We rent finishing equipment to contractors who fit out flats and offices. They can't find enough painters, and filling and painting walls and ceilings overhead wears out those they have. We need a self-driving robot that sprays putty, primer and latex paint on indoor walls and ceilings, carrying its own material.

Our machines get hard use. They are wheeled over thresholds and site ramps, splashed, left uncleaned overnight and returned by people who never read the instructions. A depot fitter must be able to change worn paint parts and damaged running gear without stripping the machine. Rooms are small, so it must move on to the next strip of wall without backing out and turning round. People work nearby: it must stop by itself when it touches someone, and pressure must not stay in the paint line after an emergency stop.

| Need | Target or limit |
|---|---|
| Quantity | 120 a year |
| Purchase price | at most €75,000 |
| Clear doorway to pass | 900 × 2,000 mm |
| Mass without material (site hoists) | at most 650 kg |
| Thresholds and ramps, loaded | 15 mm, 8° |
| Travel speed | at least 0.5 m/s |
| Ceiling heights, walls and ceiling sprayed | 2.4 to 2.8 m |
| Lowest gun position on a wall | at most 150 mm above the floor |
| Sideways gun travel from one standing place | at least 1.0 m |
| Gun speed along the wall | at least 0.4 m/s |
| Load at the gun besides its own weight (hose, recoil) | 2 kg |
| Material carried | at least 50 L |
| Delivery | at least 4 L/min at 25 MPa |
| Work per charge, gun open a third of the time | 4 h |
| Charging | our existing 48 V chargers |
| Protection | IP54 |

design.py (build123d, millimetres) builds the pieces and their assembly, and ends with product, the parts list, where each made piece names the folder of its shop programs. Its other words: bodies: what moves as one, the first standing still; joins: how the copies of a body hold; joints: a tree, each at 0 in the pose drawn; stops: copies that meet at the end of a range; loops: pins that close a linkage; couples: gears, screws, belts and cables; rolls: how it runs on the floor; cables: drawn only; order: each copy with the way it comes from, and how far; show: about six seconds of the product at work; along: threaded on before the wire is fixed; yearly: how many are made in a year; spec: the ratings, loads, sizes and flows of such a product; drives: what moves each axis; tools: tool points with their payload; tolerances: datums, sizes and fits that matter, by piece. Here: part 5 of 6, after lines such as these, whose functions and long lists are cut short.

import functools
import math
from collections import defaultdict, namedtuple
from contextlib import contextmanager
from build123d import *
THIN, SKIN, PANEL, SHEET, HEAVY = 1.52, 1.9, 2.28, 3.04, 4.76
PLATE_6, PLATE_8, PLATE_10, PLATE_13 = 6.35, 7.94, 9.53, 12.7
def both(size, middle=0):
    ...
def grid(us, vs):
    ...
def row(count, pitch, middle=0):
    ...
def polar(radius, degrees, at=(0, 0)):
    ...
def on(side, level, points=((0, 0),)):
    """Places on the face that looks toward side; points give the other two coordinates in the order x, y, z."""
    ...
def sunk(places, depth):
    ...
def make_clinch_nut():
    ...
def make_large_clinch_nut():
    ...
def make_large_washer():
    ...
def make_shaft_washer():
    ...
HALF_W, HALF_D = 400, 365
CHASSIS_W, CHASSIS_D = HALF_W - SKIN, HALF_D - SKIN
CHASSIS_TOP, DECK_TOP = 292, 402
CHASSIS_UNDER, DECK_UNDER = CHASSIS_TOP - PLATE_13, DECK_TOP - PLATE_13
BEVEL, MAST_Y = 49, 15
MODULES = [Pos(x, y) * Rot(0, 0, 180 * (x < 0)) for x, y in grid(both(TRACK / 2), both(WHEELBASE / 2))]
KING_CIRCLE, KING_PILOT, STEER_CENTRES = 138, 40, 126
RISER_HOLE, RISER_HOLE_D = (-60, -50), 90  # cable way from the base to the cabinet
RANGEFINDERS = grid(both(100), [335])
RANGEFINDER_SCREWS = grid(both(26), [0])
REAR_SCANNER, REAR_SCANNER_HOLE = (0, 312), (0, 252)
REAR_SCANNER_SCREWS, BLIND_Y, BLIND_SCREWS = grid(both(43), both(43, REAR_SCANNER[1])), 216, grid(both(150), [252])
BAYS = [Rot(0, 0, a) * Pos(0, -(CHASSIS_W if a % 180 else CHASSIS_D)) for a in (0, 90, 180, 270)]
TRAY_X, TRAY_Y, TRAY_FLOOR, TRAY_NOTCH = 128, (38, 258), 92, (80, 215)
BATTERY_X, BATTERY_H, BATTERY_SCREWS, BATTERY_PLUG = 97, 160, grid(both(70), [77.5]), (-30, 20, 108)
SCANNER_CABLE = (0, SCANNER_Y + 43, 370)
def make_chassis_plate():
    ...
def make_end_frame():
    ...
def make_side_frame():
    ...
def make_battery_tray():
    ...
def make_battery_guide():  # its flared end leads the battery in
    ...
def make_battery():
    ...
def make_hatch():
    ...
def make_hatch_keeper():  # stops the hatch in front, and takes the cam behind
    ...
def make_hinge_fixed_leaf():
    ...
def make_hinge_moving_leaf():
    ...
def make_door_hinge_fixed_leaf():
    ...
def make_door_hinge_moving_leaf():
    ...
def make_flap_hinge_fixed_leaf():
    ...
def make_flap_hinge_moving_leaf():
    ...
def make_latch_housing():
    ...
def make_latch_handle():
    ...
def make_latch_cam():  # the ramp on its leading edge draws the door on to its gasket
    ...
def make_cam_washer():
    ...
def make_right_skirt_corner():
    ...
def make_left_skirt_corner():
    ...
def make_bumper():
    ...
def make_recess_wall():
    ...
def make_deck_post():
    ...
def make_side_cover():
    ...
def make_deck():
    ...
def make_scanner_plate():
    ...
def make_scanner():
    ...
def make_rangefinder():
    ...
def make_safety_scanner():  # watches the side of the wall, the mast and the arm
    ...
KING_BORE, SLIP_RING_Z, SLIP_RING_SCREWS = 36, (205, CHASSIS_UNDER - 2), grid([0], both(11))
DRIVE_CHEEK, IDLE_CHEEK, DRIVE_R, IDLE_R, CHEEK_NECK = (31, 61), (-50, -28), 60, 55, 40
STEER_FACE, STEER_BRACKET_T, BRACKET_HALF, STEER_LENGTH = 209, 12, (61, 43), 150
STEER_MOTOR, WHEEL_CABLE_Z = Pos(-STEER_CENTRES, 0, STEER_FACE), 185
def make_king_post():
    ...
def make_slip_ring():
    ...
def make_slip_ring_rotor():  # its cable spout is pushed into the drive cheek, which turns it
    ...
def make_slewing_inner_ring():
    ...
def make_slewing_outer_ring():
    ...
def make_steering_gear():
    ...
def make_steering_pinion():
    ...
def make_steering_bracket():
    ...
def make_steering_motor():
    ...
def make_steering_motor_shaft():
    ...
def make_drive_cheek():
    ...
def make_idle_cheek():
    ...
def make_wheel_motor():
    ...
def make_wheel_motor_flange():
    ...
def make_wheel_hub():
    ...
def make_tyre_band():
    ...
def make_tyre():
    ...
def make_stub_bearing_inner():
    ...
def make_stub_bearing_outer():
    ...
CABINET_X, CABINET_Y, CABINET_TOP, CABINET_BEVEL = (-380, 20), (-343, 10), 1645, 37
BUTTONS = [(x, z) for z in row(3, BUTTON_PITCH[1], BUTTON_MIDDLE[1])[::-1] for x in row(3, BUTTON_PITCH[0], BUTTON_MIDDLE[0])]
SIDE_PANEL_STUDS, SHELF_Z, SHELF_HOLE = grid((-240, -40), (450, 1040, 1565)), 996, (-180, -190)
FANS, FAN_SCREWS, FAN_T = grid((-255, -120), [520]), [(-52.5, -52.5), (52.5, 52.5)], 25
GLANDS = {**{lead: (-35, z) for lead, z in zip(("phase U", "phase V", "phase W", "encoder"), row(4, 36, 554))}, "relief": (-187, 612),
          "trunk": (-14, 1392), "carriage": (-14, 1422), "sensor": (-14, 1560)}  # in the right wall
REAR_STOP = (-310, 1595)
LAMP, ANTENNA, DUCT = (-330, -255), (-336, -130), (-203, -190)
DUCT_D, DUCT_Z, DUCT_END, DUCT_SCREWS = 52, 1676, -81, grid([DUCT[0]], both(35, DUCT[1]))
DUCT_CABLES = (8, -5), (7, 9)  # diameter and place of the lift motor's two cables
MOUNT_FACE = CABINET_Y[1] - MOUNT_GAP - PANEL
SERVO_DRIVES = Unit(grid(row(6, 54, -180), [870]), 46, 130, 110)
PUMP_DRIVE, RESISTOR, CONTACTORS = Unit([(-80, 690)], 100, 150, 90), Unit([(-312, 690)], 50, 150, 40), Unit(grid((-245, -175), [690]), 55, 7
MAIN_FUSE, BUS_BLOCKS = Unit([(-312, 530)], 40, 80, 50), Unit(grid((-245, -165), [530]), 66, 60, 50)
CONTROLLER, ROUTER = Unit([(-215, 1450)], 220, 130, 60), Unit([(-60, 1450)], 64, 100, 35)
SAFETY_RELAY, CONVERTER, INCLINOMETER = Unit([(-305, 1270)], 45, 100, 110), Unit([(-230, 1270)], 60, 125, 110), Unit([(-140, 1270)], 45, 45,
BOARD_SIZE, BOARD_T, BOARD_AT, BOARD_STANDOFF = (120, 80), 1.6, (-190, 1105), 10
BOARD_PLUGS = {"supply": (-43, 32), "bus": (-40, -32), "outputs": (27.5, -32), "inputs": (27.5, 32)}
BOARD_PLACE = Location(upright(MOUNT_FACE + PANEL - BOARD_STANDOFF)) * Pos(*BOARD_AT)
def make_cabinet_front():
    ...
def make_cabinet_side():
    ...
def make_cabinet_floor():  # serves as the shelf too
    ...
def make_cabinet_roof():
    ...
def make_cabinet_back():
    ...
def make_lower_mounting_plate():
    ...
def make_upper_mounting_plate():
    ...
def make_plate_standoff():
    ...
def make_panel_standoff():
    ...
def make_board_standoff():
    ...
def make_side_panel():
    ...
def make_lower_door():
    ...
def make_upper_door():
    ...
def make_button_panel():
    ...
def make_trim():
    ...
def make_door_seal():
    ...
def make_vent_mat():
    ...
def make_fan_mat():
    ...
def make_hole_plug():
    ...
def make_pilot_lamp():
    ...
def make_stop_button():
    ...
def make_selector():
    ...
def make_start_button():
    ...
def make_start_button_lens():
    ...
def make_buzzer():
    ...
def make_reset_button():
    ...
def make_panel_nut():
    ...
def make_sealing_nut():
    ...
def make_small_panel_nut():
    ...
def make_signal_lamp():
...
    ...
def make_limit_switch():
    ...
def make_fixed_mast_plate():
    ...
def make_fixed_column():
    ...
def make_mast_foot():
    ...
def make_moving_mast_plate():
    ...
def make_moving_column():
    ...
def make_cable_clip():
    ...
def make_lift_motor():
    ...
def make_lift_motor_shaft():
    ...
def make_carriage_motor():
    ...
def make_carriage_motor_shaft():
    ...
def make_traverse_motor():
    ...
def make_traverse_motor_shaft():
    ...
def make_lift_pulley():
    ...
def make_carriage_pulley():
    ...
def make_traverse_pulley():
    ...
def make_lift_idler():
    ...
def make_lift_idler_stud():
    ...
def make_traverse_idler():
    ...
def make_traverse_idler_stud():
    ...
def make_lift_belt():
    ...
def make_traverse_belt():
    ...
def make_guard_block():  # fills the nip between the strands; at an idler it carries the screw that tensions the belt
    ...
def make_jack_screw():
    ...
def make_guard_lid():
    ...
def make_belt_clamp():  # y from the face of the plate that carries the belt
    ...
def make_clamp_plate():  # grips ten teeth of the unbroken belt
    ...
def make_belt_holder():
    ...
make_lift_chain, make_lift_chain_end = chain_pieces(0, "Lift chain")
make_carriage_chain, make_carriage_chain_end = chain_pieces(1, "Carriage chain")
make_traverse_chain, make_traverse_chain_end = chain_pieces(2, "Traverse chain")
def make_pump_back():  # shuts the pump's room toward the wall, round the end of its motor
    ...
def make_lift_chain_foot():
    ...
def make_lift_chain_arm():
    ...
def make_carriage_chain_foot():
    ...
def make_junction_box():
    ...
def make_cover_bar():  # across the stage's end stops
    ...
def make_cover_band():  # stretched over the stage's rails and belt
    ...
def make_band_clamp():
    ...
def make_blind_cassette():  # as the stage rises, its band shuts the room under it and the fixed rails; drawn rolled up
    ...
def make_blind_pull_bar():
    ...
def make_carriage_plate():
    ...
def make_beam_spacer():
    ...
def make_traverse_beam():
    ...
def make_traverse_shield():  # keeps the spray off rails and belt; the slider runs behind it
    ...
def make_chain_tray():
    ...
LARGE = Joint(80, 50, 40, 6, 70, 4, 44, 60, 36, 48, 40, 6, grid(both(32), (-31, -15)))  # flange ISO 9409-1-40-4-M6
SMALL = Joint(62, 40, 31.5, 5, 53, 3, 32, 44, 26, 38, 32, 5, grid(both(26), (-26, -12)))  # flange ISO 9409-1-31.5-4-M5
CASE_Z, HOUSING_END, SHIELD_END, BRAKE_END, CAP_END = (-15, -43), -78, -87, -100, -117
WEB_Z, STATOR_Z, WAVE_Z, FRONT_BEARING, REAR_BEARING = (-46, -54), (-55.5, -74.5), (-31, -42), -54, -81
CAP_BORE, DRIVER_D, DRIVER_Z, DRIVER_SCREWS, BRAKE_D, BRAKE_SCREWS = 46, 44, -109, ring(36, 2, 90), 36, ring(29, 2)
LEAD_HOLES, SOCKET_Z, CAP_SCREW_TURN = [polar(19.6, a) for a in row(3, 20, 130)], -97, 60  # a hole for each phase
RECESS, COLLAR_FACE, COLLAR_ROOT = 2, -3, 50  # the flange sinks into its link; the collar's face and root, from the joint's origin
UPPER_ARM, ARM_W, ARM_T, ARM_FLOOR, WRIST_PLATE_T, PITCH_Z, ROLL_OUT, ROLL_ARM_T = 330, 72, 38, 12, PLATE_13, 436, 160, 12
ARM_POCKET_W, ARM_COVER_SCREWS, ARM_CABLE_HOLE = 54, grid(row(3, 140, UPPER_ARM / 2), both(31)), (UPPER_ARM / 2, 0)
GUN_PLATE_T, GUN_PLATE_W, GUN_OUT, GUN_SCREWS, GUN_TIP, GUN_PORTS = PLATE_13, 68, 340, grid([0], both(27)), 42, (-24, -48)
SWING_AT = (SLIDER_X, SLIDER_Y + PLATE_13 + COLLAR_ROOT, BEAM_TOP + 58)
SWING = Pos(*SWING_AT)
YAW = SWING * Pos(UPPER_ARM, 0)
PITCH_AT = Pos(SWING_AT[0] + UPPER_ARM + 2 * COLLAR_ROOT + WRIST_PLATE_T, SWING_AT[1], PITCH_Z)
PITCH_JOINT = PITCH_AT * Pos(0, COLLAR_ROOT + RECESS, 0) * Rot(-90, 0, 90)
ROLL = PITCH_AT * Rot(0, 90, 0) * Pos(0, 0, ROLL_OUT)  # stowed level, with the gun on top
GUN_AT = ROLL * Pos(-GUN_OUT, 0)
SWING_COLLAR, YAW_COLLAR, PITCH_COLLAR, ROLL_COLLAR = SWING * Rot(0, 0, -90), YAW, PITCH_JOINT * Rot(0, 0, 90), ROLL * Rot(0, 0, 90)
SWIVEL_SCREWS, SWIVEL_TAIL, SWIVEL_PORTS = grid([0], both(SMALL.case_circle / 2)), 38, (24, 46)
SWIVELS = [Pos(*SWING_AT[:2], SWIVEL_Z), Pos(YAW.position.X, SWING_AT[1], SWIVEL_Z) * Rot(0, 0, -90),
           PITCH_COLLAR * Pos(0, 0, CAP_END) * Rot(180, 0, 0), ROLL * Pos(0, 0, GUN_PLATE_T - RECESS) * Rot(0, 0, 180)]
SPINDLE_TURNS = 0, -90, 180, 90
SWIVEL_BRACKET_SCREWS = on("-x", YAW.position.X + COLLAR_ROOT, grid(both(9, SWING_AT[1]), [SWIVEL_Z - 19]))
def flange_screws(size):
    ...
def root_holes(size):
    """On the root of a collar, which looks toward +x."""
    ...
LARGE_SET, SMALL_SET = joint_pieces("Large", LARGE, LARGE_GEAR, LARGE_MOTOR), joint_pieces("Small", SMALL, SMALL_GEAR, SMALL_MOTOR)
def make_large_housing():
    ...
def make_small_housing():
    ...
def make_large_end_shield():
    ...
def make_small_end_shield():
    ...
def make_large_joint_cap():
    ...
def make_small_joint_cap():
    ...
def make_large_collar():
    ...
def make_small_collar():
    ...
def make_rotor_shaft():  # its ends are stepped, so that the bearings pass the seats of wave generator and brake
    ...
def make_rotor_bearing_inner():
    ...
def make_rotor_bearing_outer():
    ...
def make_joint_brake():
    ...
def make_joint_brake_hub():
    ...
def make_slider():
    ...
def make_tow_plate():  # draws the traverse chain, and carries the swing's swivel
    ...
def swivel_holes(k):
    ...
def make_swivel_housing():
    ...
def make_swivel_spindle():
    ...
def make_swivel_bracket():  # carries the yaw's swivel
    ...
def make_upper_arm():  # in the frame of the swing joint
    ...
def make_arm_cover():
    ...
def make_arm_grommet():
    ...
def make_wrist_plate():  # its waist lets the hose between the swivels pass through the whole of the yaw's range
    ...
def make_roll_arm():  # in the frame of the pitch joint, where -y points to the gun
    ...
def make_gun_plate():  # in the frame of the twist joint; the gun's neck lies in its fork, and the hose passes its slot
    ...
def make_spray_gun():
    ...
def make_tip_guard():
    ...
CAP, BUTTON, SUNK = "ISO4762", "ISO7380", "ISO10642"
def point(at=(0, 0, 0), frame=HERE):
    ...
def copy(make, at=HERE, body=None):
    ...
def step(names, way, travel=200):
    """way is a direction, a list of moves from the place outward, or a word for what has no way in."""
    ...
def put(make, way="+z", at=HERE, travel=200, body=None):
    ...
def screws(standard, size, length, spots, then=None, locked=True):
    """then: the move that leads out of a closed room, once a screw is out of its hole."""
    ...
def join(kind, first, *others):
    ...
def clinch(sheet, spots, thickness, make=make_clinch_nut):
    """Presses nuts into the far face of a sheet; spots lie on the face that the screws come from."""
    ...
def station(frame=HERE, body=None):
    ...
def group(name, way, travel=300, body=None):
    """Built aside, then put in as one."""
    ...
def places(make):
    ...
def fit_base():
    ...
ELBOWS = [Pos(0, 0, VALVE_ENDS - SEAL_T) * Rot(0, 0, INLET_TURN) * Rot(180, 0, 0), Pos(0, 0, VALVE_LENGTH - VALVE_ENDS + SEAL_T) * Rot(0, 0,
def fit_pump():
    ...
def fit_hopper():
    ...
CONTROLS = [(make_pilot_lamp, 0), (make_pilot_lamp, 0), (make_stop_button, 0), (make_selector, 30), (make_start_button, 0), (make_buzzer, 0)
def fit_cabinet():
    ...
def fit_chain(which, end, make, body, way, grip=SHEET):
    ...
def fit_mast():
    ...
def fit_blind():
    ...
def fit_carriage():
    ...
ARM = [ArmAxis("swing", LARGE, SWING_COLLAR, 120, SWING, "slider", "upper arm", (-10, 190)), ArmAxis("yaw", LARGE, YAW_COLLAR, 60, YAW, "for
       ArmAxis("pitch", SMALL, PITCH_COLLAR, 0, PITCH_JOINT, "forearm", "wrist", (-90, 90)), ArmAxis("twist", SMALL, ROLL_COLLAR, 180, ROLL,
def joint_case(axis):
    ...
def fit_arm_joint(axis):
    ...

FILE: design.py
def fit_swivel(k, spindle_body, length=10):
    with station(SWIVELS[k]):
        step([copy(make_swivel_housing), copy(make_swivel_spindle, Rot(0, 0, SPINDLE_TURNS[k]), spindle_body)], "+z", 20)
        screws(BUTTON, 4, length, on("+z", 4, SWIVEL_SCREWS))


def fit_slider():
    with station(body="slider"):
        with group("slider", "+y"):
            put(make_slider, at=Pos(SLIDER_X, 0))
            screws(CAP, 8, 10, on("-y", SLIDER_Y, [(SLIDER_X, SLIDER_DOG_Z)]))
            with group("tow plate", "-z", 30):
                clinch(put(make_tow_plate), swivel_holes(0), SHEET)
                fit_swivel(0, "upper arm")
            screws(BUTTON, 5, 10, on("-z", SLIDER_FOOT - SHEET, [(SLIDER_X + x, y) for x, y in TOW_SCREWS]))
            fit_chain(2, 1, make_traverse_chain_end, "slider", "-z")
        for length, spots in ((12, SLIDER_SCREWS), (16, HOLDER_SCREWS)):
            screws(CAP, 4, length, [Pos(SLIDER_X, 0) * s for s in on("+y", SLIDER_Y + PLATE_13 - 4.7, spots)])
        with station(body="carriage"):
            put(make_traverse_shield, [(0, 0, 20), (0, 200, 0)])
            screws(BUTTON, 4, 10, on("+x", BEAM_HALF + SHEET, SHIELD_SCREWS) + on("-x", -BEAM_HALF - SHEET, SHIELD_SCREWS))
        with group("swing joint", "+y"):
            fit_arm_joint(ARM[0])
        screws(CAP, 6, 25, sunk([SWING_COLLAR * h for h in root_holes(LARGE)], -PLATE_13))
    fit_chain(2, 0, make_traverse_chain, "carriage", "threaded")


def fit_arm():
    yaw, pitch, twist = ARM[1:]
    with station(body="upper arm"):
        with group("upper arm", [(0, 0, 8), (0, 200, 0)]):
            fit_arm_joint(yaw)
            put(make_upper_arm, "+z", SWING, 40)
            screws(CAP, 6, 20, [YAW * s for s in on("+z", ARM_FLOOR - RECESS, flange_screws(LARGE))])
        with station(SWING):
            screws(CAP, 6, 20, on("+z", ARM_FLOOR - RECESS, flange_screws(LARGE)))
            join("press", put(make_arm_cover, travel=20), put(make_arm_grommet, at=Pos(*ARM_CABLE_HOLE, ARM_T - RECESS + THIN), travel=10))
            screws(BUTTON, 3, 8, on("+z", ARM_T - RECESS + THIN, ARM_COVER_SCREWS))
    with station(body="forearm"):
        with group("forearm", "+x"):
            fit_arm_joint(pitch)
            fit_swivel(2, "wrist", 12)
            put(make_wrist_plate, "-x", travel=30)
            screws(CAP, 5, 20, sunk([PITCH_COLLAR * h for h in root_holes(SMALL)], -WRIST_PLATE_T))
            with group("swivel bracket", "-x", 30):
                clinch(put(make_swivel_bracket), swivel_holes(1), SHEET)
                fit_swivel(1, "upper arm")
            screws(BUTTON, 4, 12, sunk(SWIVEL_BRACKET_SCREWS, -SHEET))
        screws(CAP, 6, 16, sunk([YAW_COLLAR * h for h in root_holes(LARGE)], 6.5 - WRIST_PLATE_T))
    with station(body="wrist"):
        with group("wrist", "+y"):
            fit_arm_joint(twist)
            put(make_roll_arm, "+y", PITCH_JOINT, 30)
            screws(CAP, 5, 16, sunk([ROLL_COLLAR * h for h in root_holes(SMALL)], 5.5 - ROLL_ARM_T))
        screws(CAP, 5, 16, [PITCH_JOINT * s for s in on("+z", ROLL_ARM_T - RECESS - 5, flange_screws(SMALL))])
    with station(body="gun"):
        with station(ROLL):
            put(make_gun_plate, travel=30)
            screws(CAP, 5, 16, on("+z", GUN_PLATE_T - RECESS - 5.5, flange_screws(SMALL)))
        fit_swivel(3, "wrist", 12)
        with station(GUN_AT):
            step([copy(make_spray_gun), copy(make_tip_guard)], "-x", 60)
            screws(CAP, 5, 16, on("-z", -RECESS - 5, GUN_SCREWS))


def fit_rear_sensors():
    for at in RANGEFINDERS:
        put(make_rangefinder, "+y", Pos(*at, CHASSIS_TOP), 60)
        screws(CAP, 5, 14, [Pos(*at) * s for s in on("+z", CHASSIS_TOP + 4, RANGEFINDER_SCREWS)], locked=False)
    put(make_safety_scanner, "+y", Pos(*REAR_SCANNER, CHASSIS_TOP), 120)
    screws(CAP, 5, 16, on("+z", CHASSIS_TOP + 6, REAR_SCANNER_SCREWS))


fit_base()
fit_pump()
fit_cabinet()
fit_hopper()
fit_mast()
fit_carriage()
fit_slider()
fit_blind()
fit_rear_sensors()
fit_arm()


# ================================================================ cables and hoses
CABLES, ORANGE = [], "#d9641e rubber"
# Outside diameters: single cores of 35 and 25 mm2, a pair of 10 mm2, a pair of 6 mm2, and servo cables of 1.5 and 0.75 mm2 with brake and encoder cores
MAIN_CORE, PHASE_CORE, BATTERY_PAIR, DRIVE_PAIR, LARGE_SERVO, SMALL_SERVO, ARM_CABLE = 13, 11, 13, 10, 9.5, 8, 7
HOSE_D, HOSE_BEND = 11, 50  # paint hose 1/4 inch, SAE 100R8


def cable(d, *legs, finish="black rubber", radius=None):
    """Each leg is a body and the corners of the run that it carries; a corner is rounded to radius, or to 3.2 diameters."""
    corners = [(body, Vector(*point(tuple(at)))) for body, *run in legs for at in run]
    spans = [b - a for (_, a), (_, b) in zip(corners, corners[1:])]
    needs = [0, *((radius or 3.2 * d) * math.tan(math.radians(before.get_angle(after)) / 2) for before, after in zip(spans, spans[1:])), 0]
    shares = [min(1, span.length / max(start + end, 1e-6)) for span, start, end in zip(spans, needs, needs[1:])]
    through = [(*corners[0], spans[0])]
    for k, ((body, at), before, after) in enumerate(zip(corners[1:], spans, spans[1:])):
        back = needs[k + 1] * min(shares[k:k + 2])
        through += [(body, at - before.normalized() * back, before), (body, at + after.normalized() * back, after)]
    through.append((*corners[-1], spans[-1]))
    kept = [now for now, last in zip(through, [None, *through]) if not last or (now[1] - last[1]).length > 0.5]
    CABLES.append({"d": d, "finish": finish, "through": [[body, [round(v, 2) for v in at], [round(v, 3) for v in way.normalized()]] for body, at, way in kept]})


def terminal(unit, k=0, dx=0, dz=0):
    return unit.places[k][0] + dx, MOUNT_FACE - unit.d, unit.places[k][1] + dz


def board_plug(name, dx=0, dy=0):
    return tuple(point((BOARD_PLUGS[name][0] + dx, BOARD_PLUGS[name][1] + dy, BOARD_T), BOARD_PLACE))


def plugged(at, lane):
    """The last two corners of a run to the front of a unit."""
    return [(at[0], lane, at[2]), at]


def shelf_way(k):
    x, y = polar(12 + 20 * (k % 2), 36 * k, SHELF_HOLE)
    return [(x, y, SHELF_Z - 45), (x, y, SHELF_Z + 45)]


def from_base(slot, at, shelf=None):
    """Up the riser to a unit in the cabinet; the first corner lies above the deck."""
    x, y = grid(row(4, 15, RISER_HOLE[0]), row(4, 15, RISER_HOLE[1]))[slot]
    lane, level = -165 - 5 * slot, DECK_TOP + 42 + 2 * slot
    return (x, y), [(x, y, level), (at[0], lane, level), *(shelf_way(shelf) if shelf is not None else []), *plugged(at, lane)]


def jumper(d, start, end, lane=-165, shelf=None):
    way = [] if shelf is None else shelf_way(shelf)[::1 if start[2] < end[2] else -1]
    cable(d, ("frame", *plugged(start, lane)[::-1], *way, *plugged(end, lane)))


def lay_base():
    under, beside, over = CHASSIS_UNDER - 10.5, 8 - TRAY_X, 268
    for k, bay in enumerate(BAYS):
        (x, y), rest = from_base((6, 5, 10, 9)[k], terminal(MAIN_FUSE, 0, *grid(both(8), (12, 27))[k]))
        inward = [(-20, 225, over), (-20, TRAY_Y[1] + 45, over)] if k else []
        cable(BATTERY_PAIR, ("frame", *(point(at, bay) for at in (BATTERY_PLUG, (beside, *BATTERY_PLUG[1:]), (beside, 225, BATTERY_PLUG[2]), (beside, 225, over), *inward)), (x, y, over), *rest), finish=ORANGE)
    for k, module in enumerate(MODULES):
        mx, my = module.position.X, module.position.Y
        sx, sy = math.copysign(1, mx), math.copysign(1, my)
        (x, y), rest = from_base((1, 2, 13, 14)[k], terminal(SERVO_DRIVES, k, dz=-35))
        cable(LARGE_SERVO, (f"fork {k + 1}", *(point(at, module) for at in ((79, 0, 115), (79, 0, WHEEL_CABLE_Z), (DRIVE_CHEEK[0] + 8, 0, WHEEL_CABLE_Z)))))  # to the slip ring
        cable(LARGE_SERVO, ("frame", (mx - sx * (KING_BORE - 1) / 2, my, under), (sx * 60, my, under), (sx * 60, sy * 150, under), (x, y, under - 20), *rest))
        (x, y), rest = from_base((4, 0, 15, 11)[k], terminal(SERVO_DRIVES, k, dz=-10))
        motor_x, plug_z = mx - sx * STEER_CENTRES, STEER_FACE - STEER_LENGTH + 25
        cable(SMALL_SERVO, ("frame", (motor_x, my - sy * 37, plug_z), (motor_x, my - sy * 75, plug_z), (motor_x, my - sy * 75, under), (sx * 85, my - sy * 75, under), (sx * 85, sy * 135, under), (x, y, under - 20), *rest))
    for k, (rx, ry) in enumerate(RANGEFINDERS):
        (x, y), rest = from_base((3, 7)[k], terminal(CONTROLLER, dx=-90 + 15 * k), k)
        cable(5, ("frame", (rx, ry - 22, CHASSIS_TOP + 24), (rx, ry - 55, CHASSIS_TOP + 24), (rx, ry - 55, under - 6), (rx, 100, under - 6), (x, y, under - 20), *rest))
    (x, y), rest = from_base(8, terminal(ROUTER, dz=-20), 2)
    cable(6, ("frame", SCANNER_CABLE, (0, -200, SCANNER_CABLE[2]), (x, y, 345), *rest))
    (x, y), rest = from_base(12, terminal(SAFETY_RELAY, dz=-38), 3)
    cable(6, ("frame", (0, REAR_SCANNER[1] - 37, CHASSIS_TOP + 24), (*REAR_SCANNER_HOLE, CHASSIS_TOP + 24), (*REAR_SCANNER_HOLE, under), (0, 100, under), (x, y, under - 20), *rest))
    (x, y), rest = from_base(12, terminal(SAFETY_RELAY, dz=-25), 3)
    cable(4, ("frame", (-205, CHASSIS_D, CHASSIS_TOP + 2.5), (-205, 55, CHASSIS_TOP + 2.5), (-205, 55, 345), (-169, 55, 345), (-169, -20, 345), (x, y, 345), *rest))  # bumper
    for k, z in enumerate(SWITCH_Z):
        (x, y), rest = from_base(12, terminal(SERVO_DRIVES, 4, dz=20 + 15 * k))
        start = (-COLUMN_X - COLUMN_W / 2 - 9, MAST_Y + PLATE_8 + SEAT_LEVEL - 20 + 20 * k, z)
        cable(3, ("frame", start, (-167 - 6 * k, *start[1:]), (-167 - 6 * k, start[1], 345 + 3 * k), (-163, 30, 345 + 3 * k), (-163, -20, 345 + 3 * k), (x, y, 352), *rest))


def lay_cabinet():
    jumper(MAIN_CORE, terminal(MAIN_FUSE, dx=8, dz=-10), terminal(CONTACTORS, 0, -12, -15), -130)
    jumper(MAIN_CORE, terminal(CONTACTORS, 0, -12, 15), terminal(CONTACTORS, 1, 12, 15), -130)
    jumper(MAIN_CORE, terminal(CONTACTORS, 1, 12, -15), terminal(BUS_BLOCKS, 1, dz=15), -130)
    jumper(MAIN_CORE, terminal(MAIN_FUSE, dx=8, dz=-28), terminal(BUS_BLOCKS, 1, -18, 15), -130)  # the return
    for dx, dz in ((18, 15), (18, 0)):
        jumper(MAIN_CORE, terminal(BUS_BLOCKS, 1, dx, dz), terminal(PUMP_DRIVE, dx=-10 - dz, dz=-55), -145)
    jumper(6, terminal(PUMP_DRIVE, dx=-25, dz=45), terminal(RESISTOR, dz=45), -150)
    jumper(5, terminal(MAIN_FUSE, dx=-8, dz=-28), terminal(BUS_BLOCKS, 0, dx=-15), -110)
    jumper(5, terminal(BUS_BLOCKS, 0, dx=15), terminal(CONVERTER, dz=-40), -175, 4)
    for k in range(len(SERVO_DRIVES.places)):
        jumper(DRIVE_PAIR, terminal(BUS_BLOCKS, 1, *grid(row(3, 12, -9), (-4, -16))[k]), terminal(SERVO_DRIVES, k, dx=-10, dz=-50), -150)
        jumper(4, terminal(SERVO_DRIVES, k, 10, 50), terminal(SERVO_DRIVES, k + 1, -10, 50) if k < 5 else terminal(PUMP_DRIVE, dx=25, dz=55), -140)
    jumper(4, terminal(CONTROLLER, dx=-50), terminal(SERVO_DRIVES, 0, -10, 50), -170, 5)
    for k in (0, 1):
        jumper(4, terminal(SAFETY_RELAY, dx=-8 + 16 * k), terminal(CONTACTORS, k, dx=15), -180, 6 + k)
    for k, load in enumerate((terminal(CONTROLLER, dz=-40), terminal(ROUTER, dz=20), terminal(SAFETY_RELAY, dz=25), terminal(INCLINOMETER), board_plug("supply"))):
        jumper(4, terminal(CONVERTER, dx=row(5, 9)[k], dz=30), load, -140)
    jumper(4, terminal(CONTROLLER, dx=55, dz=-40), terminal(INCLINOMETER, dz=10), -120)
    jumper(5, terminal(CONTROLLER, dx=80), terminal(ROUTER), -100)
    jumper(4, terminal(CONTROLLER, dx=-90, dz=-40), terminal(SAFETY_RELAY, dz=38), -150)  # stops the drives for what the front scanner sees
    cable(3, ("frame", (REAR_STOP[0], CABINET_Y[1] - 34, REAR_STOP[1]), (REAR_STOP[0], -145, REAR_STOP[1]), *plugged(terminal(SAFETY_RELAY, dz=10), -145)))
    jumper(4, terminal(CONTROLLER, dx=30, dz=-40), board_plug("bus"), -150)
    for k, (y, z) in enumerate(FANS):
        x = CABINET_X[1] - SKIN - FAN_T / 2
        cable(3, ("frame", (x, y, z + 60), (x, y, z + 110), (-25, -220, z + 160), *shelf_way(8 + k), *plugged(board_plug("outputs", 10 * k), -90)))
    cable(4, ("frame", (*LAMP, CABINET_TOP - 34), (*LAMP, 1570), (-290, -160, 1500), *plugged(board_plug("outputs", -10), -160)))
    cable(4, ("frame", (*ANTENNA, CABINET_TOP - 34), (*ANTENNA, 1575), (-60, ANTENNA[1], 1575), *plugged(terminal(ROUTER, dz=35), ANTENNA[1])))
    for k, (x, z) in enumerate(BUTTONS):  # the door's loom hangs in a loop at the hinge side
        back, loom = -HALF_D - SKIN + 34, -305 + 2 * k
        make = CONTROLS[k][0]
        ends = {make_stop_button: [terminal(SAFETY_RELAY, dz=-10)], make_reset_button: [terminal(SAFETY_RELAY, dz=-10)], make_selector: [board_plug("inputs", 2 * k - 2)],
                make_start_button: [board_plug("inputs", 2 * k - 2), board_plug("outputs", 10)]}.get(make, [board_plug("outputs", 3 * k - 1)])
        for end in ends:
            cable(3, ("upper door", (x, back, z), (x, back + 16, z), (loom, back + 16, z), (loom, back + 16, 1290)),
                  ("frame", (loom, -300, 1020), (loom, -220, 1020), (loom, -200, 1300), *plugged(end, -160)))
    wall, (box_x, box_y, box_z) = CABINET_X[1], point(PUMP_BOX, PUMP * CRANK_AXIS)
    for k, lead in enumerate(("phase U", "phase V", "phase W", "encoder")):
        (y, z), start, lane = GLANDS[lead], terminal(PUMP_DRIVE, dx=10 + 15 * (k % 2), dz=-55 + 16 * k), -145 - 14 * k
        end = box_y + row(4, 16)[k]
        cable(PHASE_CORE if k < 3 else 6, ("frame", *plugged(start, lane)[::-1], (start[0], lane, z), (start[0], y, z), (wall + 70, y, z), (box_x - 50, end, box_z), (box_x, end, box_z)), finish=ORANGE)
    (y, z), (dx, dy), level = GLANDS["relief"], DAMPER, PUMP_FOOT_Z[1] + 36
    cable(4, ("frame", (dx, dy - 68, level), (dx, y - 15, level), (90, y - 15, level + 20), (70, y, z - 3), (-10, y, z - 3), *plugged(terminal(PUMP_DRIVE, dx=38, dz=25), y)))  # transducer
    cable(4, ("frame", (dx, dy + 84, level), (dx, dy + 100, level), (85, dy + 100, level), (85, dy, level + 40), (70, y, z + 3), (-10, y, z + 3), (-10, y, 900), *shelf_way(6),
              *plugged(terminal(SAFETY_RELAY, 0, 8, 15), -185)))  # bypass valve
    y, z = GLANDS["sensor"]
    for k, run in enumerate(([(135, FILTER[1] + 9, SENSOR_PORT_Z), (135, y + 8, SENSOR_PORT_Z), (135, y + 8, z + 3)], [(*LEVEL_SENSOR, HOOD_FLOOR + 22), (*LEVEL_SENSOR, 1428), (110, -100, 1428), (90, y, z - 3)])):
        cable(4, ("frame", *run, (60, y, z + 3 - 6 * k), (-15, y, z + 3 - 6 * k), (-15, -110, z - 20), (-15, -110, 1180), *plugged(board_plug("inputs", -16 + 10.5 * k), -110)))
    for k, (d, aside) in enumerate(DUCT_CABLES):  # the lift motor's three cores of 2.5 mm2, and its brake and encoder
        start, roof, y, end = terminal(SERVO_DRIVES, 4, dz=-30 + 14 * k), CABINET_TOP + 4.5, DUCT[1] + aside, -256 + 14 * k
        cable(d, ("frame", *plugged(start, -170)[::-1], *shelf_way(1), (DUCT[0], y, 1500), (DUCT[0], y, DUCT_Z - 8), (DUCT_END + 14, y, DUCT_Z - 8), (-40, y - 22, roof), (-10, end, roof),
                  (BELT_X + 49.5, end, roof), (BELT_X + 49.5, end, MOTOR_Z - 16)), finish="#2c2c30 rubber")


def through_chain(which, lane, bodies):
    kind = CHAIN_KINDS[which]
    bend = [(lane, *polar(kind.radius / math.cos(math.pi / 8), 157.5 - 45 * k)) for k in range(4)]
    return (bodies[0], *(point(at, CHAINS[which]) for at in bend)), (bodies[1], point((lane, kind.radius, -kind.runs[1]), CHAINS[which]))


def chain_mouth(which, lane, end, out):
    kind = CHAIN_KINDS[which]
    return tuple(point((lane, (-1, 1)[end] * kind.radius, -kind.runs[end] - out), CHAINS[which]))


def socket_tip(axis, out=0, up=0):
    return point((axis.size.d / 2 + 12.8 + out, 0, SOCKET_Z + up), joint_case(axis))


def swivel_tail(k, spindle=False, out=0):
    return point((SWIVEL_TAIL + out, 0, SWIVEL_PORTS[spindle]), SWIVELS[k] * Rot(0, 0, SPINDLE_TURNS[k] * spindle))

def lay_mast():
    stage_box, beam_box = (STAGE_BOX[0], STAGE_Y + PLATE_8 + 14), BEAM_TOP + BOX_SIZE.d
    box_ends, gap_y = both(BOX_SIZE.h / 2, STAGE_BOX[1]), STAGE_Y - 5.4

    def to_stage(name, start, lane):
        y, z = GLANDS[name]
        mouth = chain_mouth(0, lane, 0, 0)
        return ("frame", *plugged(start, -175)[::-1], *shelf_way(3), (-18, -110, z - 120), (-18, -110, z), (-18, y, z), (70, y, z), (130, 5, z), (*mouth[:2], z)), *through_chain(0, lane, ("frame", "stage"))

    cable(DRIVE_PAIR, *to_stage("trunk", terminal(SERVO_DRIVES, 5, dz=-30), 10), ("stage", chain_mouth(0, 10, 1, 60), (*stage_box, 452), (*stage_box, box_ends[0])))
    cable(LARGE_SERVO, *to_stage("carriage", terminal(SERVO_DRIVES, 4, dz=-5), 24), ("stage", chain_mouth(0, 24, 1, 80), (205, gap_y, 432), (CLIP_AT[0], gap_y, 432), (CLIP_AT[0], gap_y - 3.5, CLIP_AT[1] + 12),
          (CLIP_AT[0], 0, CLIP_AT[1] + 12), (CLIP_AT[0], -117, 1661), (-BELT_X - 16, -117, 1661)))
    for z, end in zip(SWITCH_Z, box_ends):
        x = COLUMN_X + COLUMN_W / 2 + 9
        cable(3, ("stage", (x, stage_box[1] + 8, z), (stage_box[0] + 9, stage_box[1] + 8, z), (stage_box[0] + 9, stage_box[1] + 8, end)))
    down = chain_mouth(1, 8, 1, 75)
    cable(DRIVE_PAIR, ("stage", (*stage_box, box_ends[1]), (*stage_box, 830), (229, stage_box[1], 900), chain_mouth(1, 8, 0, 200)), *through_chain(1, 8, ("stage", "carriage")),
          ("carriage", down, (166, *down[1:]), (166, down[1], beam_box + 30), (166, CARRIAGE_BOX[1], beam_box + 110), (CARRIAGE_BOX[0] + 20, CARRIAGE_BOX[1], beam_box + 110), (CARRIAGE_BOX[0] + 20, CARRIAGE_BOX[1], beam_box)))
    channel, plug_y = BEAM_FRONT + 16, BEAM_REAR - BEAM_WEB - TRAVERSE_MOTOR_L + 25
    cable(SMALL_SERVO, ("carriage", (CARRIAGE_BOX[0] - 30, channel, beam_box), (CARRIAGE_BOX[0] - 30, channel, beam_box + 25), (-20, channel, beam_box + 25), (-20, channel, BEAM_Z), (-270, channel, BEAM_Z),
              (-270, plug_y, BEAM_Z), (37 - TRAVERSE_PULLEY_X, plug_y, BEAM_Z)))
    for side, at in zip((-1, 1), TRAVERSE_SWITCHES):
        cable(3, ("carriage", (at.position.X - side * 9, CARRIAGE_BOX[1], BEAM_TOP + 5), (CARRIAGE_BOX[0] + side * 110, CARRIAGE_BOX[1] + 10, BEAM_TOP + 5),
                  (CARRIAGE_BOX[0] + side * 80, CARRIAGE_BOX[1] + 10, BEAM_TOP + 14), (CARRIAGE_BOX[0] + side * BOX_SIZE.h / 2, CARRIAGE_BOX[1] + 10, BEAM_TOP + 14)))
    swing, yaw, pitch, twist = ARM
    into, out = chain_mouth(2, 7, 0, 110), chain_mouth(2, 7, 1, 68)
    (x, y, z), yaw_x, pitch_x, hole_x = SWING_AT, YAW.position.X, PITCH_AT.position.X, SWING_AT[0] + ARM_CABLE_HOLE[0]
    cable(ARM_CABLE, ("carriage", (*CARRIAGE_BOX, beam_box), (*CARRIAGE_BOX, beam_box + 30), (150, CARRIAGE_BOX[1], beam_box + 30), (178, 157, beam_box + 30), (178, 157, 410), (178, *into[1:]), into),
          *through_chain(2, 7, ("carriage", "slider")), ("slider", out, (out[0], y - 34, out[2]), (out[0], y - 34, z - 150), socket_tip(swing, 30, -45), socket_tip(swing, 30), socket_tip(swing)))
    # The arm's cable crosses each axis in a free loop
    cable(ARM_CABLE, ("slider", socket_tip(swing), socket_tip(swing, 28), socket_tip(swing, 28, 50), (x + 90, y - 76, z - 28), (x, y - 76, z - 28), (x, y - 76, z + 200), (x, y, z + 270)),
          ("upper arm", (hole_x - 60, y, z + 270), (hole_x, y, z + 200), (hole_x, y, z - 160)), ("forearm", (yaw_x - 50, y - 35, z - 160), (yaw_x + 38, y - 10, z - 160), socket_tip(yaw, 22, -55), socket_tip(yaw, 22), socket_tip(yaw)))
    cable(5, ("forearm", socket_tip(yaw), socket_tip(yaw, 16), (pitch_x - 44, y + 45, z - 115), (pitch_x - 44, y - 20, z - 150), (pitch_x - 44, y - 40, z - 195), socket_tip(pitch, 28), socket_tip(pitch)))
    cable(5, ("forearm", socket_tip(pitch), socket_tip(pitch, 18), (pitch_x - 62, y - 52, PITCH_Z - 58)), ("wrist", point((60, -75, -58), PITCH_AT), socket_tip(twist, 22), socket_tip(twist)))
    cable(4, ("wrist", socket_tip(twist), socket_tip(twist, 16), point((-16, -70, -40), ROLL), point((-16, -70, 74), ROLL), point((0, 0, 74), ROLL)),
          ("gun", point((-60, 16, 74), ROLL), point((-110, 14, 25), ROLL), point((170, 14, GUN_PORTS[1]), GUN_AT), point((70, 0, GUN_PORTS[1]), GUN_AT), point((30, 0, GUN_PORTS[1]), GUN_AT)))
    for axis in ARM:
        with station(joint_case(axis)):
            board, x = DRIVER_Z + 1.6, axis.size.d / 2 - 7.2
            for hole in LEAD_HOLES:
                cable(2, (axis.case_body, (*hole, STATOR_Z[1]), (*hole, board)))
            cable(1.5, (axis.case_body, (0, -13, BRAKE_END), (0, -13, board)))
            for aside in both(1.5):
                cable(1.6, (axis.case_body, (x, aside, SOCKET_Z), (19, aside, SOCKET_Z), (19, aside, board)))


def lay_hoses():
    def elbow_tail(k, out=0):
        return point((ELBOW_TAIL + out, 0, ELBOW_RISE), VALVES[k] * ELBOWS[k])

    (fx, fy), (rise, tail), (dx, dy), low = FILTER, HOSE_ELBOW, DAMPER, PUMP_FOOT_Z[1] + DAMPER_PORT_Z
    cable(32, ("frame", (*HOPPER, OUTLET_END), (*HOPPER, OUTLET_END - 25), (HOPPER[0] - 22, HOPPER[1] - 12, elbow_tail(0)[2]), elbow_tail(0)), finish="#b9c4c9 rubber")
    x, _, z = elbow_tail(1)
    cable(15, ("frame", elbow_tail(1), (x, dy - 35, z), (x - 20, dy, z - 70), (x - 20, dy, low), (dx - DAMPER_TAIL, dy, low)), radius=60)
    cable(15, ("frame", (dx + DAMPER_TAIL, dy, low), (280, dy, low), (280, RISER[1], low), (*HOSE_CLIP[:2], low), (*HOSE_CLIP[:2], 640), (*RISER, 690), (*RISER, RISER_Z[0])), radius=58)  # past the end of the pump's motor, then in to the riser
    start, end = point((BYPASS_TAIL[0], 0, BYPASS_TAIL[1]), DAMPER_FOOT * DAMPER_PORTS[1]), point((0, tail, rise), Pos(*HOPPER, CONE_FOOT) * BYPASS_PORT)
    cable(10, ("frame", start, (end[0], *start[1:]), (*end[:2], start[2] + 70), end))
    inlet_x = fx + PORT_FLAT + rise
    cable(15, ("frame", (*RISER, RISER_Z[1]), (*RISER, 1150), (386, 50, 1300), (386, 50, 1588), (inlet_x, 50, 1588), (inlet_x, 50, INLET_PORT_Z), (inlet_x, fy + tail, INLET_PORT_Z)), radius=55)
    cable(10, ("frame", (fx - PORT_FLAT - 50, fy, RELIEF_PORT_Z - 75), (fx - PORT_FLAT - 50, fy, 1480), (*RETURN_HOLE, 1425), (*RETURN_HOLE, HOPPER_Z[1] - 20)))

    def paint_hose(*legs):
        cable(HOSE_D, *legs, radius=HOSE_BEND)

    mouth, down, into, out = chain_mouth(0, -5, 0, 50), chain_mouth(1, -7, 1, 150), chain_mouth(2, -6, 0, 130), chain_mouth(2, -6, 1, 52)
    paint_hose(("frame", (fx + tail, fy, FILTER_Z[0] - rise), (mouth[0], fy, FILTER_Z[0] - rise), mouth), *through_chain(0, -5, ("frame", "stage")),
               ("stage", chain_mouth(0, -5, 1, 50), (*chain_mouth(1, -7, 0, 0)[:2], chain_mouth(0, -5, 1, 50)[2])), *through_chain(1, -7, ("stage", "carriage")),
               ("carriage", down, (down[0], *into[1:]), into), *through_chain(2, -6, ("carriage", "slider")), ("slider", out, (out[0], *swivel_tail(0)[1:]), swivel_tail(0)))
    paint_hose(("upper arm", swivel_tail(0, True), swivel_tail(1, True)))
    paint_hose(("forearm", swivel_tail(1), (swivel_tail(1)[0], swivel_tail(2)[1], swivel_tail(1)[2]), swivel_tail(2, out=25), swivel_tail(2)))
    paint_hose(("wrist", swivel_tail(2, True), (swivel_tail(3, True)[0], *swivel_tail(2, True)[1:]), swivel_tail(3, True)))
    paint_hose(("gun", swivel_tail(3), swivel_tail(3, out=70), point((110, 0, GUN_PORTS[0]), GUN_AT), point((36, 0, GUN_PORTS[0]), GUN_AT)))


lay_base()
lay_cabinet()
lay_mast()
lay_hoses()


if __name__ == "__main__":
    assembly = Compound(children=[
        *[at * make_clinch_nut() for at in places(make_clinch_nut)],  # Clinch nut M4
        *[at * make_large_clinch_nut() for at in places(make_large_clinch_nut)],  # Clinch nut M6
        *[at * make_large_washer() for at in places(make_large_washer)],  # Washer M10
        *[at * make_shaft_washer() for at in places(make_shaft_washer)],  # Shaft washer
        *[at * make_chassis_plate() for at in places(make_chassis_plate)],  # Chassis plate
        *[at * make_end_frame() for at in places(make_end_frame)],  # End frame
        *[at * make_side_frame() for at in places(make_side_frame)],  # Side frame
        *[at * make_battery_tray() for at in places(make_battery_tray)],  # Battery tray
        *[at * make_battery_guide() for at in places(make_battery_guide)],  # Battery guide
        *[at * make_battery() for at in places(make_battery)],  # Battery
        *[at * make_hatch() for at in places(make_hatch)],  # Hatch
        *[at * make_hatch_keeper() for at in places(make_hatch_keeper)],  # Hatch keeper
        *[at * make_hinge_fixed_leaf() for at in places(make_hinge_fixed_leaf)],  # Hinge fixed leaf
        *[at * make_hinge_moving_leaf() for at in places(make_hinge_moving_leaf)],  # Hinge moving leaf
        *[at * make_door_hinge_fixed_leaf() for at in places(make_door_hinge_fixed_leaf)],  # Door hinge fixed leaf
        *[at * make_door_hinge_moving_leaf() for at in places(make_door_hinge_moving_leaf)],  # Door hinge moving leaf
        *[at * make_flap_hinge_fixed_leaf() for at in places(make_flap_hinge_fixed_leaf)],  # Flap hinge fixed leaf
        *[at * make_flap_hinge_moving_leaf() for at in places(make_flap_hinge_moving_leaf)],  # Flap hinge moving leaf
        *[at * make_latch_housing() for at in places(make_latch_housing)],  # Latch housing
        *[at * make_latch_handle() for at in places(make_latch_handle)],  # Latch handle
        *[at * make_latch_cam() for at in places(make_latch_cam)],  # Latch cam
        *[at * make_cam_washer() for at in places(make_cam_washer)],  # Cam washer
        *[at * make_right_skirt_corner() for at in places(make_right_skirt_corner)],  # Right skirt corner
        *[at * make_left_skirt_corner() for at in places(make_left_skirt_corner)],  # Left skirt corner
        *[at * make_bumper() for at in places(make_bumper)],  # Bumper
        *[at * make_recess_wall() for at in places(make_recess_wall)],  # Recess wall
        *[at * make_deck_post() for at in places(make_deck_post)],  # Deck post
        *[at * make_side_cover() for at in places(make_side_cover)],  # Side cover
        *[at * make_deck() for at in places(make_deck)],  # Deck
        *[at * make_scanner_plate() for at in places(make_scanner_plate)],  # Scanner plate
        *[at * make_scanner() for at in places(make_scanner)],  # Scanner
        *[at * make_rangefinder() for at in places(make_rangefinder)],  # Rangefinder
        *[at * make_safety_scanner() for at in places(make_safety_scanner)],  # Safety scanner
        *[at * make_king_post() for at in places(make_king_post)],  # King post
        *[at * make_slip_ring() for at in places(make_slip_ring)],  # Slip ring
        *[at * make_slip_ring_rotor() for at in places(make_slip_ring_rotor)],  # Slip ring rotor
        *[at * make_slewing_inner_ring() for at in places(make_slewing_inner_ring)],  # Slewing inner ring
        *[at * make_slewing_outer_ring() for at in places(make_slewing_outer_ring)],  # Slewing outer ring
        *[at * make_steering_gear() for at in places(make_steering_gear)],  # Steering gear
        *[at * make_steering_pinion() for at in places(make_steering_pinion)],  # Steering pinion
        *[at * make_steering_bracket() for at in places(make_steering_bracket)],  # Steering bracket
        *[at * make_steering_motor() for at in places(make_steering_motor)],  # Steering motor
        *[at * make_steering_motor_shaft() for at in places(make_steering_motor_shaft)],  # Steering motor shaft
        *[at * make_drive_cheek() for at in places(make_drive_cheek)],  # Drive cheek
        *[at * make_idle_cheek() for at in places(make_idle_cheek)],  # Idle cheek
        *[at * make_wheel_motor() for at in places(make_wheel_motor)],  # Wheel motor
        *[at * make_wheel_motor_flange() for at in places(make_wheel_motor_flange)],  # Wheel motor flange
        *[at * make_wheel_hub() for at in places(make_wheel_hub)],  # Wheel hub
        *[at * make_tyre_band() for at in places(make_tyre_band)],  # Tyre band
        *[at * make_tyre() for at in places(make_tyre)],  # Tyre
        *[at * make_stub_bearing_inner() for at in places(make_stub_bearing_inner)],  # Stub bearing inner
        *[at * make_stub_bearing_outer() for at in places(make_stub_bearing_outer)],  # Stub bearing outer
        *[at * make_cabinet_front() for at in places(make_cabinet_front)],  # Cabinet front
        *[at * make_cabinet_side() for at in places(make_cabinet_side)],  # Cabinet side
        *[at * make_cabinet_floor() for at in places(make_cabinet_floor)],  # Cabinet floor
        *[at * make_cabinet_roof() for at in places(make_cabinet_roof)],  # Cabinet roof
        *[at * make_cabinet_back() for at in places(make_cabinet_back)],  # Cabinet back
        *[at * make_lower_mounting_plate() for at in places(make_lower_mounting_plate)],  # Lower mounting plate
        *[at * make_upper_mounting_plate() for at in places(make_upper_mounting_plate)],  # Upper mounting plate
        *[at * make_plate_standoff() for at in places(make_plate_standoff)],  # Plate standoff
        *[at * make_panel_standoff() for at in places(make_panel_standoff)],  # Panel standoff
        *[at * make_board_standoff() for at in places(make_board_standoff)],  # Board standoff
        *[at * make_side_panel() for at in places(make_side_panel)],  # Side panel
        *[at * make_lower_door() for at in places(make_lower_door)],  # Lower door
        *[at * make_upper_door() for at in places(make_upper_door)],  # Upper door
        *[at * make_button_panel() for at in places(make_button_panel)],  # Button panel
        *[at * make_trim() for at in places(make_trim)],  # Trim
        *[at * make_door_seal() for at in places(make_door_seal)],  # Door seal
        *[at * make_vent_mat() for at in places(make_vent_mat)],  # Vent mat
        *[at * make_fan_mat() for at in places(make_fan_mat)],  # Fan mat
        *[at * make_hole_plug() for at in places(make_hole_plug)],  # Hole plug
        *[at * make_pilot_lamp() for at in places(make_pilot_lamp)],  # Pilot lamp
        *[at * make_stop_button() for at in places(make_stop_button)],  # Stop button
        *[at * make_selector() for at in places(make_selector)],  # Selector
        *[at * make_start_button() for at in places(make_start_button)],  # Start button
        *[at * make_start_button_lens() for at in places(make_start_button_lens)],  # Start button lens
        *[at * make_buzzer() for at in places(make_buzzer)],  # Buzzer
        *[at * make_reset_button() for at in places(make_reset_button)],  # Reset button
        *[at * make_panel_nut() for at in places(make_panel_nut)],  # Panel nut
        *[at * make_sealing_nut() for at in places(make_sealing_nut)],  # Sealing nut
        *[at * make_small_panel_nut() for at in places(make_small_panel_nut)],  # Small panel nut
        *[at * make_signal_lamp() for at in places(make_signal_lamp)],  # Signal lamp
        *[at * make_signal_lamp_dome() for at in places(make_signal_lamp_dome)],  # Signal lamp dome
        *[at * make_antenna() for at in places(make_antenna)],  # Antenna
        *[at * make_duct() for at in places(make_duct)],  # Duct
        *[at * make_fan() for at in places(make_fan)],  # Fan
        *[at * make_cable_gland() for at in places(make_cable_gland)],  # Cable gland
        *[at * make_gland_nut() for at in places(make_gland_nut)],  # Gland nut
        *[at * make_riser_bush() for at in places(make_riser_bush)],  # Riser bush
        *[at * make_servo_drive() for at in places(make_servo_drive)],  # Servo drive
        *[at * make_pump_drive() for at in places(make_pump_drive)],  # Pump drive
        *[at * make_braking_resistor() for at in places(make_braking_resistor)],  # Braking resistor
        *[at * make_contactor() for at in places(make_contactor)],  # Contactor
        *[at * make_main_fuse() for at in places(make_main_fuse)],  # Main fuse
        *[at * make_bus_block() for at in places(make_bus_block)],  # Bus block
        *[at * make_controller() for at in places(make_controller)],  # Controller
        *[at * make_router() for at in places(make_router)],  # Router
        *[at * make_safety_relay() for at in places(make_safety_relay)],  # Safety relay
        *[at * make_converter() for at in places(make_converter)],  # Converter
        *[at * make_inclinometer() for at in places(make_inclinometer)],  # Inclinometer
        *[at * make_io_board() for at in places(make_io_board)],  # IO board
        *[at * make_hopper_post() for at in places(make_hopper_post)],  # Hopper post
        *[at * make_corner_post() for at in places(make_corner_post)],  # Corner post
        *[at * make_pump_cover() for at in places(make_pump_cover)],  # Pump cover
        *[at * make_hopper_plate() for at in places(make_hopper_plate)],  # Hopper plate
        *[at * make_hopper_foot() for at in places(make_hopper_foot)],  # Hopper foot
        *[at * make_hopper_shell() for at in places(make_hopper_shell)],  # Hopper shell
        *[at * make_sight_strip() for at in places(make_sight_strip)],  # Sight strip
        *[at * make_hopper_cone() for at in places(make_hopper_cone)],  # Hopper cone
        *[at * make_hopper_ring() for at in places(make_hopper_ring)],  # Hopper ring
        *[at * make_hopper_outlet() for at in places(make_hopper_outlet)],  # Hopper outlet
        *[at * make_hood_floor() for at in places(make_hood_floor)],  # Hood floor
        *[at * make_hood_screw() for at in places(make_hood_screw)],  # Hood screw, thread lock
        *[at * make_strainer() for at in places(make_strainer)],  # Strainer
        *[at * make_strainer_lid() for at in places(make_strainer_lid)],  # Strainer lid
        *[at * make_hood_side() for at in places(make_hood_side)],  # Hood side
        *[at * make_hood_sill() for at in places(make_hood_sill)],  # Hood sill
        *[at * make_hood_roof() for at in places(make_hood_roof)],  # Hood roof
        *[at * make_hood_lip() for at in places(make_hood_lip)],  # Hood lip
        *[at * make_flap() for at in places(make_flap)],  # Flap
        *[at * make_level_sensor() for at in places(make_level_sensor)],  # Level sensor
        *[at * make_pump_mount_stud() for at in places(make_pump_mount_stud)],  # Pump mount stud
        *[at * make_pump_mount() for at in places(make_pump_mount)],  # Pump mount
        *[at * make_pump_mount_nut() for at in places(make_pump_mount_nut)],  # Pump mount nut
        *[at * make_pump_foot() for at in places(make_pump_foot)],  # Pump foot
        *[at * make_pump_plate() for at in places(make_pump_plate)],  # Pump plate
        *[at * make_pump_rib() for at in places(make_pump_rib)],  # Pump rib
        *[at * make_head_dowel() for at in places(make_head_dowel)],  # Head dowel
        *[at * make_crank_dowel() for at in places(make_crank_dowel)],  # Crank dowel
        *[at * make_pump_motor() for at in places(make_pump_motor)],  # Pump motor
        *[at * make_pump_motor_flange() for at in places(make_pump_motor_flange)],  # Pump motor flange
        *[at * make_crank() for at in places(make_crank)],  # Crank
        *[at * make_crank_washer() for at in places(make_crank_washer)],  # Crank washer
        *[at * make_connecting_rod() for at in places(make_connecting_rod)],  # Connecting rod
        *[at * make_big_end_inner() for at in places(make_big_end_inner)],  # Big end inner
        *[at * make_big_end_outer() for at in places(make_big_end_outer)],  # Big end outer
        *[at * make_wrist_bush() for at in places(make_wrist_bush)],  # Wrist bush
        *[at * make_wrist_pin() for at in places(make_wrist_pin)],  # Wrist pin
        *[at * make_set_screw() for at in places(make_set_screw)],  # Set screw M5x6, thread lock
        *[at * make_crosshead() for at in places(make_crosshead)],  # Crosshead
        *[at * make_plunger() for at in places(make_plunger)],  # Plunger
        *[at * make_crosshead_guide() for at in places(make_crosshead_guide)],  # Crosshead guide
        *[at * make_grease_nipple() for at in places(make_grease_nipple)],  # Grease nipple
        *[at * make_pump_head() for at in places(make_pump_head)],  # Pump head
        *[at * make_packing() for at in places(make_packing)],  # Packing
        *[at * make_gland() for at in places(make_gland)],  # Gland
        *[at * make_valve_body() for at in places(make_valve_body)],  # Valve body
        *[at * make_valve_ball() for at in places(make_valve_ball)],  # Valve ball
        *[at * make_valve_seat() for at in places(make_valve_seat)],  # Valve seat
        *[at * make_ball_guide() for at in places(make_ball_guide)],  # Ball guide
        *[at * make_valve_seal() for at in places(make_valve_seal)],  # Valve seal
        *[at * make_suction_elbow() for at in places(make_suction_elbow)],  # Suction elbow
        *[at * make_pump_elbow() for at in places(make_pump_elbow)],  # Pump elbow
        *[at * make_pulsation_damper() for at in places(make_pulsation_damper)],  # Pulsation damper
        *[at * make_port_seal() for at in places(make_port_seal)],  # Port seal
        *[at * make_pump_sensor() for at in places(make_pump_sensor)],  # Pump sensor
        *[at * make_bypass_valve() for at in places(make_bypass_valve)],  # Bypass valve
        *[at * make_valve_bracket() for at in places(make_valve_bracket)],  # Valve bracket
        *[at * make_flush_valve() for at in places(make_flush_valve)],  # Flush valve
        *[at * make_flush_lever() for at in places(make_flush_lever)],  # Flush lever
        *[at * make_riser_pipe() for at in places(make_riser_pipe)],  # Riser pipe
        *[at * make_riser_seal() for at in places(make_riser_seal)],  # Riser seal
        *[at * make_hose_clip() for at in places(make_hose_clip)],  # Hose clip
        *[at * make_filter_bracket() for at in places(make_filter_bracket)],  # Filter bracket
        *[at * make_filter_body() for at in places(make_filter_body)],  # Filter body
        *[at * make_filter_element() for at in places(make_filter_element)],  # Filter element
        *[at * make_filter_seal() for at in places(make_filter_seal)],  # Filter seal
        *[at * make_filter_cap() for at in places(make_filter_cap)],  # Filter cap
        *[at * make_port_adapter() for at in places(make_port_adapter)],  # Port adapter
        *[at * make_gauge() for at in places(make_gauge)],  # Gauge
        *[at * make_gauge_dial() for at in places(make_gauge_dial)],  # Gauge dial
        *[at * make_pressure_sensor() for at in places(make_pressure_sensor)],  # Pressure sensor
        *[at * make_relief_valve() for at in places(make_relief_valve)],  # Relief valve
        *[at * make_hose_elbow() for at in places(make_hose_elbow)],  # Hose elbow
        *[at * make_lift_rail() for at in places(make_lift_rail)],  # Lift rail
        *[at * make_lift_block() for at in places(make_lift_block)],  # Lift block
        *[at * make_traverse_rail() for at in places(make_traverse_rail)],  # Traverse rail
        *[at * make_traverse_block() for at in places(make_traverse_block)],  # Traverse block
        *[at * make_nip_block() for at in places(make_nip_block)],  # Nip block
        *[at * make_end_stop() for at in places(make_end_stop)],  # End stop
        *[at * make_buffer() for at in places(make_buffer)],  # Buffer
        *[at * make_limit_switch() for at in places(make_limit_switch)],  # Limit switch
        *[at * make_fixed_mast_plate() for at in places(make_fixed_mast_plate)],  # Fixed mast plate
        *[at * make_fixed_column() for at in places(make_fixed_column)],  # Fixed column
        *[at * make_mast_foot() for at in places(make_mast_foot)],  # Mast foot
        *[at * make_moving_mast_plate() for at in places(make_moving_mast_plate)],  # Moving mast plate
        *[at * make_moving_column() for at in places(make_moving_column)],  # Moving column
        *[at * make_cable_clip() for at in places(make_cable_clip)],  # Cable clip
        *[at * make_lift_motor() for at in places(make_lift_motor)],  # Lift motor
        *[at * make_lift_motor_shaft() for at in places(make_lift_motor_shaft)],  # Lift motor shaft
        *[at * make_carriage_motor() for at in places(make_carriage_motor)],  # Carriage motor
        *[at * make_carriage_motor_shaft() for at in places(make_carriage_motor_shaft)],  # Carriage motor shaft
        *[at * make_traverse_motor() for at in places(make_traverse_motor)],  # Traverse motor
        *[at * make_traverse_motor_shaft() for at in places(make_traverse_motor_shaft)],  # Traverse motor shaft
        *[at * make_lift_pulley() for at in places(make_lift_pulley)],  # Lift pulley
        *[at * make_carriage_pulley() for at in places(make_carriage_pulley)],  # Carriage pulley
        *[at * make_traverse_pulley() for at in places(make_traverse_pulley)],  # Traverse pulley
        *[at * make_lift_idler() for at in places(make_lift_idler)],  # Lift idler
        *[at * make_lift_idler_stud() for at in places(make_lift_idler_stud)],  # Lift idler stud
        *[at * make_traverse_idler() for at in places(make_traverse_idler)],  # Traverse idler
        *[at * make_traverse_idler_stud() for at in places(make_traverse_idler_stud)],  # Traverse idler stud
        *[at * make_lift_belt() for at in places(make_lift_belt)],  # Lift belt
        *[at * make_traverse_belt() for at in places(make_traverse_belt)],  # Traverse belt
        *[at * make_guard_block() for at in places(make_guard_block)],  # Guard block
        *[at * make_jack_screw() for at in places(make_jack_screw)],  # Jack screw, thread lock
        *[at * make_guard_lid() for at in places(make_guard_lid)],  # Guard lid
        *[at * make_belt_clamp() for at in places(make_belt_clamp)],  # Belt clamp
        *[at * make_clamp_plate() for at in places(make_clamp_plate)],  # Clamp plate
        *[at * make_belt_holder() for at in places(make_belt_holder)],  # Belt holder
        *[at * make_lift_chain() for at in places(make_lift_chain)],  # Lift chain
        *[at * make_lift_chain_end() for at in places(make_lift_chain_end)],  # Lift chain end
        *[at * make_carriage_chain() for at in places(make_carriage_chain)],  # Carriage chain
        *[at * make_carriage_chain_end() for at in places(make_carriage_chain_end)],  # Carriage chain end
        *[at * make_traverse_chain() for at in places(make_traverse_chain)],  # Traverse chain
        *[at * make_traverse_chain_end() for at in places(make_traverse_chain_end)],  # Traverse chain end
        *[at * make_pump_back() for at in places(make_pump_back)],  # Pump back
        *[at * make_lift_chain_foot() for at in places(make_lift_chain_foot)],  # Lift chain foot
        *[at * make_lift_chain_arm() for at in places(make_lift_chain_arm)],  # Lift chain arm
        *[at * make_carriage_chain_foot() for at in places(make_carriage_chain_foot)],  # Carriage chain foot
        *[at * make_junction_box() for at in places(make_junction_box)],  # Junction box
        *[at * make_cover_bar() for at in places(make_cover_bar)],  # Cover bar
        *[at * make_cover_band() for at in places(make_cover_band)],  # Cover band
        *[at * make_band_clamp() for at in places(make_band_clamp)],  # Band clamp
        *[at * make_blind_cassette() for at in places(make_blind_cassette)],  # Blind cassette
        *[at * make_blind_pull_bar() for at in places(make_blind_pull_bar)],  # Blind pull bar
        *[at * make_carriage_plate() for at in places(make_carriage_plate)],  # Carriage plate
        *[at * make_beam_spacer() for at in places(make_beam_spacer)],  # Beam spacer
        *[at * make_traverse_beam() for at in places(make_traverse_beam)],  # Traverse beam
        *[at * make_traverse_shield() for at in places(make_traverse_shield)],  # Traverse shield
        *[at * make_chain_tray() for at in places(make_chain_tray)],  # Chain tray
        *[at * LARGE_SET.case() for at in places(LARGE_SET.case)],  # Large gear case
        *[at * LARGE_SET.output() for at in places(LARGE_SET.output)],  # Large gear output
        *[at * LARGE_SET.wave() for at in places(LARGE_SET.wave)],  # Large wave generator
        *[at * LARGE_SET.stator() for at in places(LARGE_SET.stator)],  # Large stator
        *[at * LARGE_SET.rotor() for at in places(LARGE_SET.rotor)],  # Large rotor
        *[at * SMALL_SET.case() for at in places(SMALL_SET.case)],  # Small gear case
        *[at * SMALL_SET.output() for at in places(SMALL_SET.output)],  # Small gear output
        *[at * SMALL_SET.wave() for at in places(SMALL_SET.wave)],  # Small wave generator
        *[at * SMALL_SET.stator() for at in places(SMALL_SET.stator)],  # Small stator
        *[at * SMALL_SET.rotor() for at in places(SMALL_SET.rotor)],  # Small rotor
        *[at * make_large_housing() for at in places(make_large_housing)],  # Large housing
        *[at * make_small_housing() for at in places(make_small_housing)],  # Small housing
        *[at * make_large_end_shield() for at in places(make_large_end_shield)],  # Large end shield
        *[at * make_small_end_shield() for at in places(make_small_end_shield)],  # Small end shield
        *[at * make_large_joint_cap() for at in places(make_large_joint_cap)],  # Large joint cap

        *[at * make_small_joint_cap() for at in places(make_small_joint_cap)],  # Small joint cap
        *[at * make_large_collar() for at in places(make_large_collar)],  # Large collar
        *[at * make_small_collar() for at in places(make_small_collar)],  # Small collar
        *[at * make_rotor_shaft() for at in places(make_rotor_shaft)],  # Rotor shaft
        *[at * make_rotor_bearing_inner() for at in places(make_rotor_bearing_inner)],  # Rotor bearing inner
        *[at * make_rotor_bearing_outer() for at in places(make_rotor_bearing_outer)],  # Rotor bearing outer
        *[at * make_joint_brake() for at in places(make_joint_brake)],  # Joint brake
        *[at * make_joint_brake_hub() for at in places(make_joint_brake_hub)],  # Joint brake hub
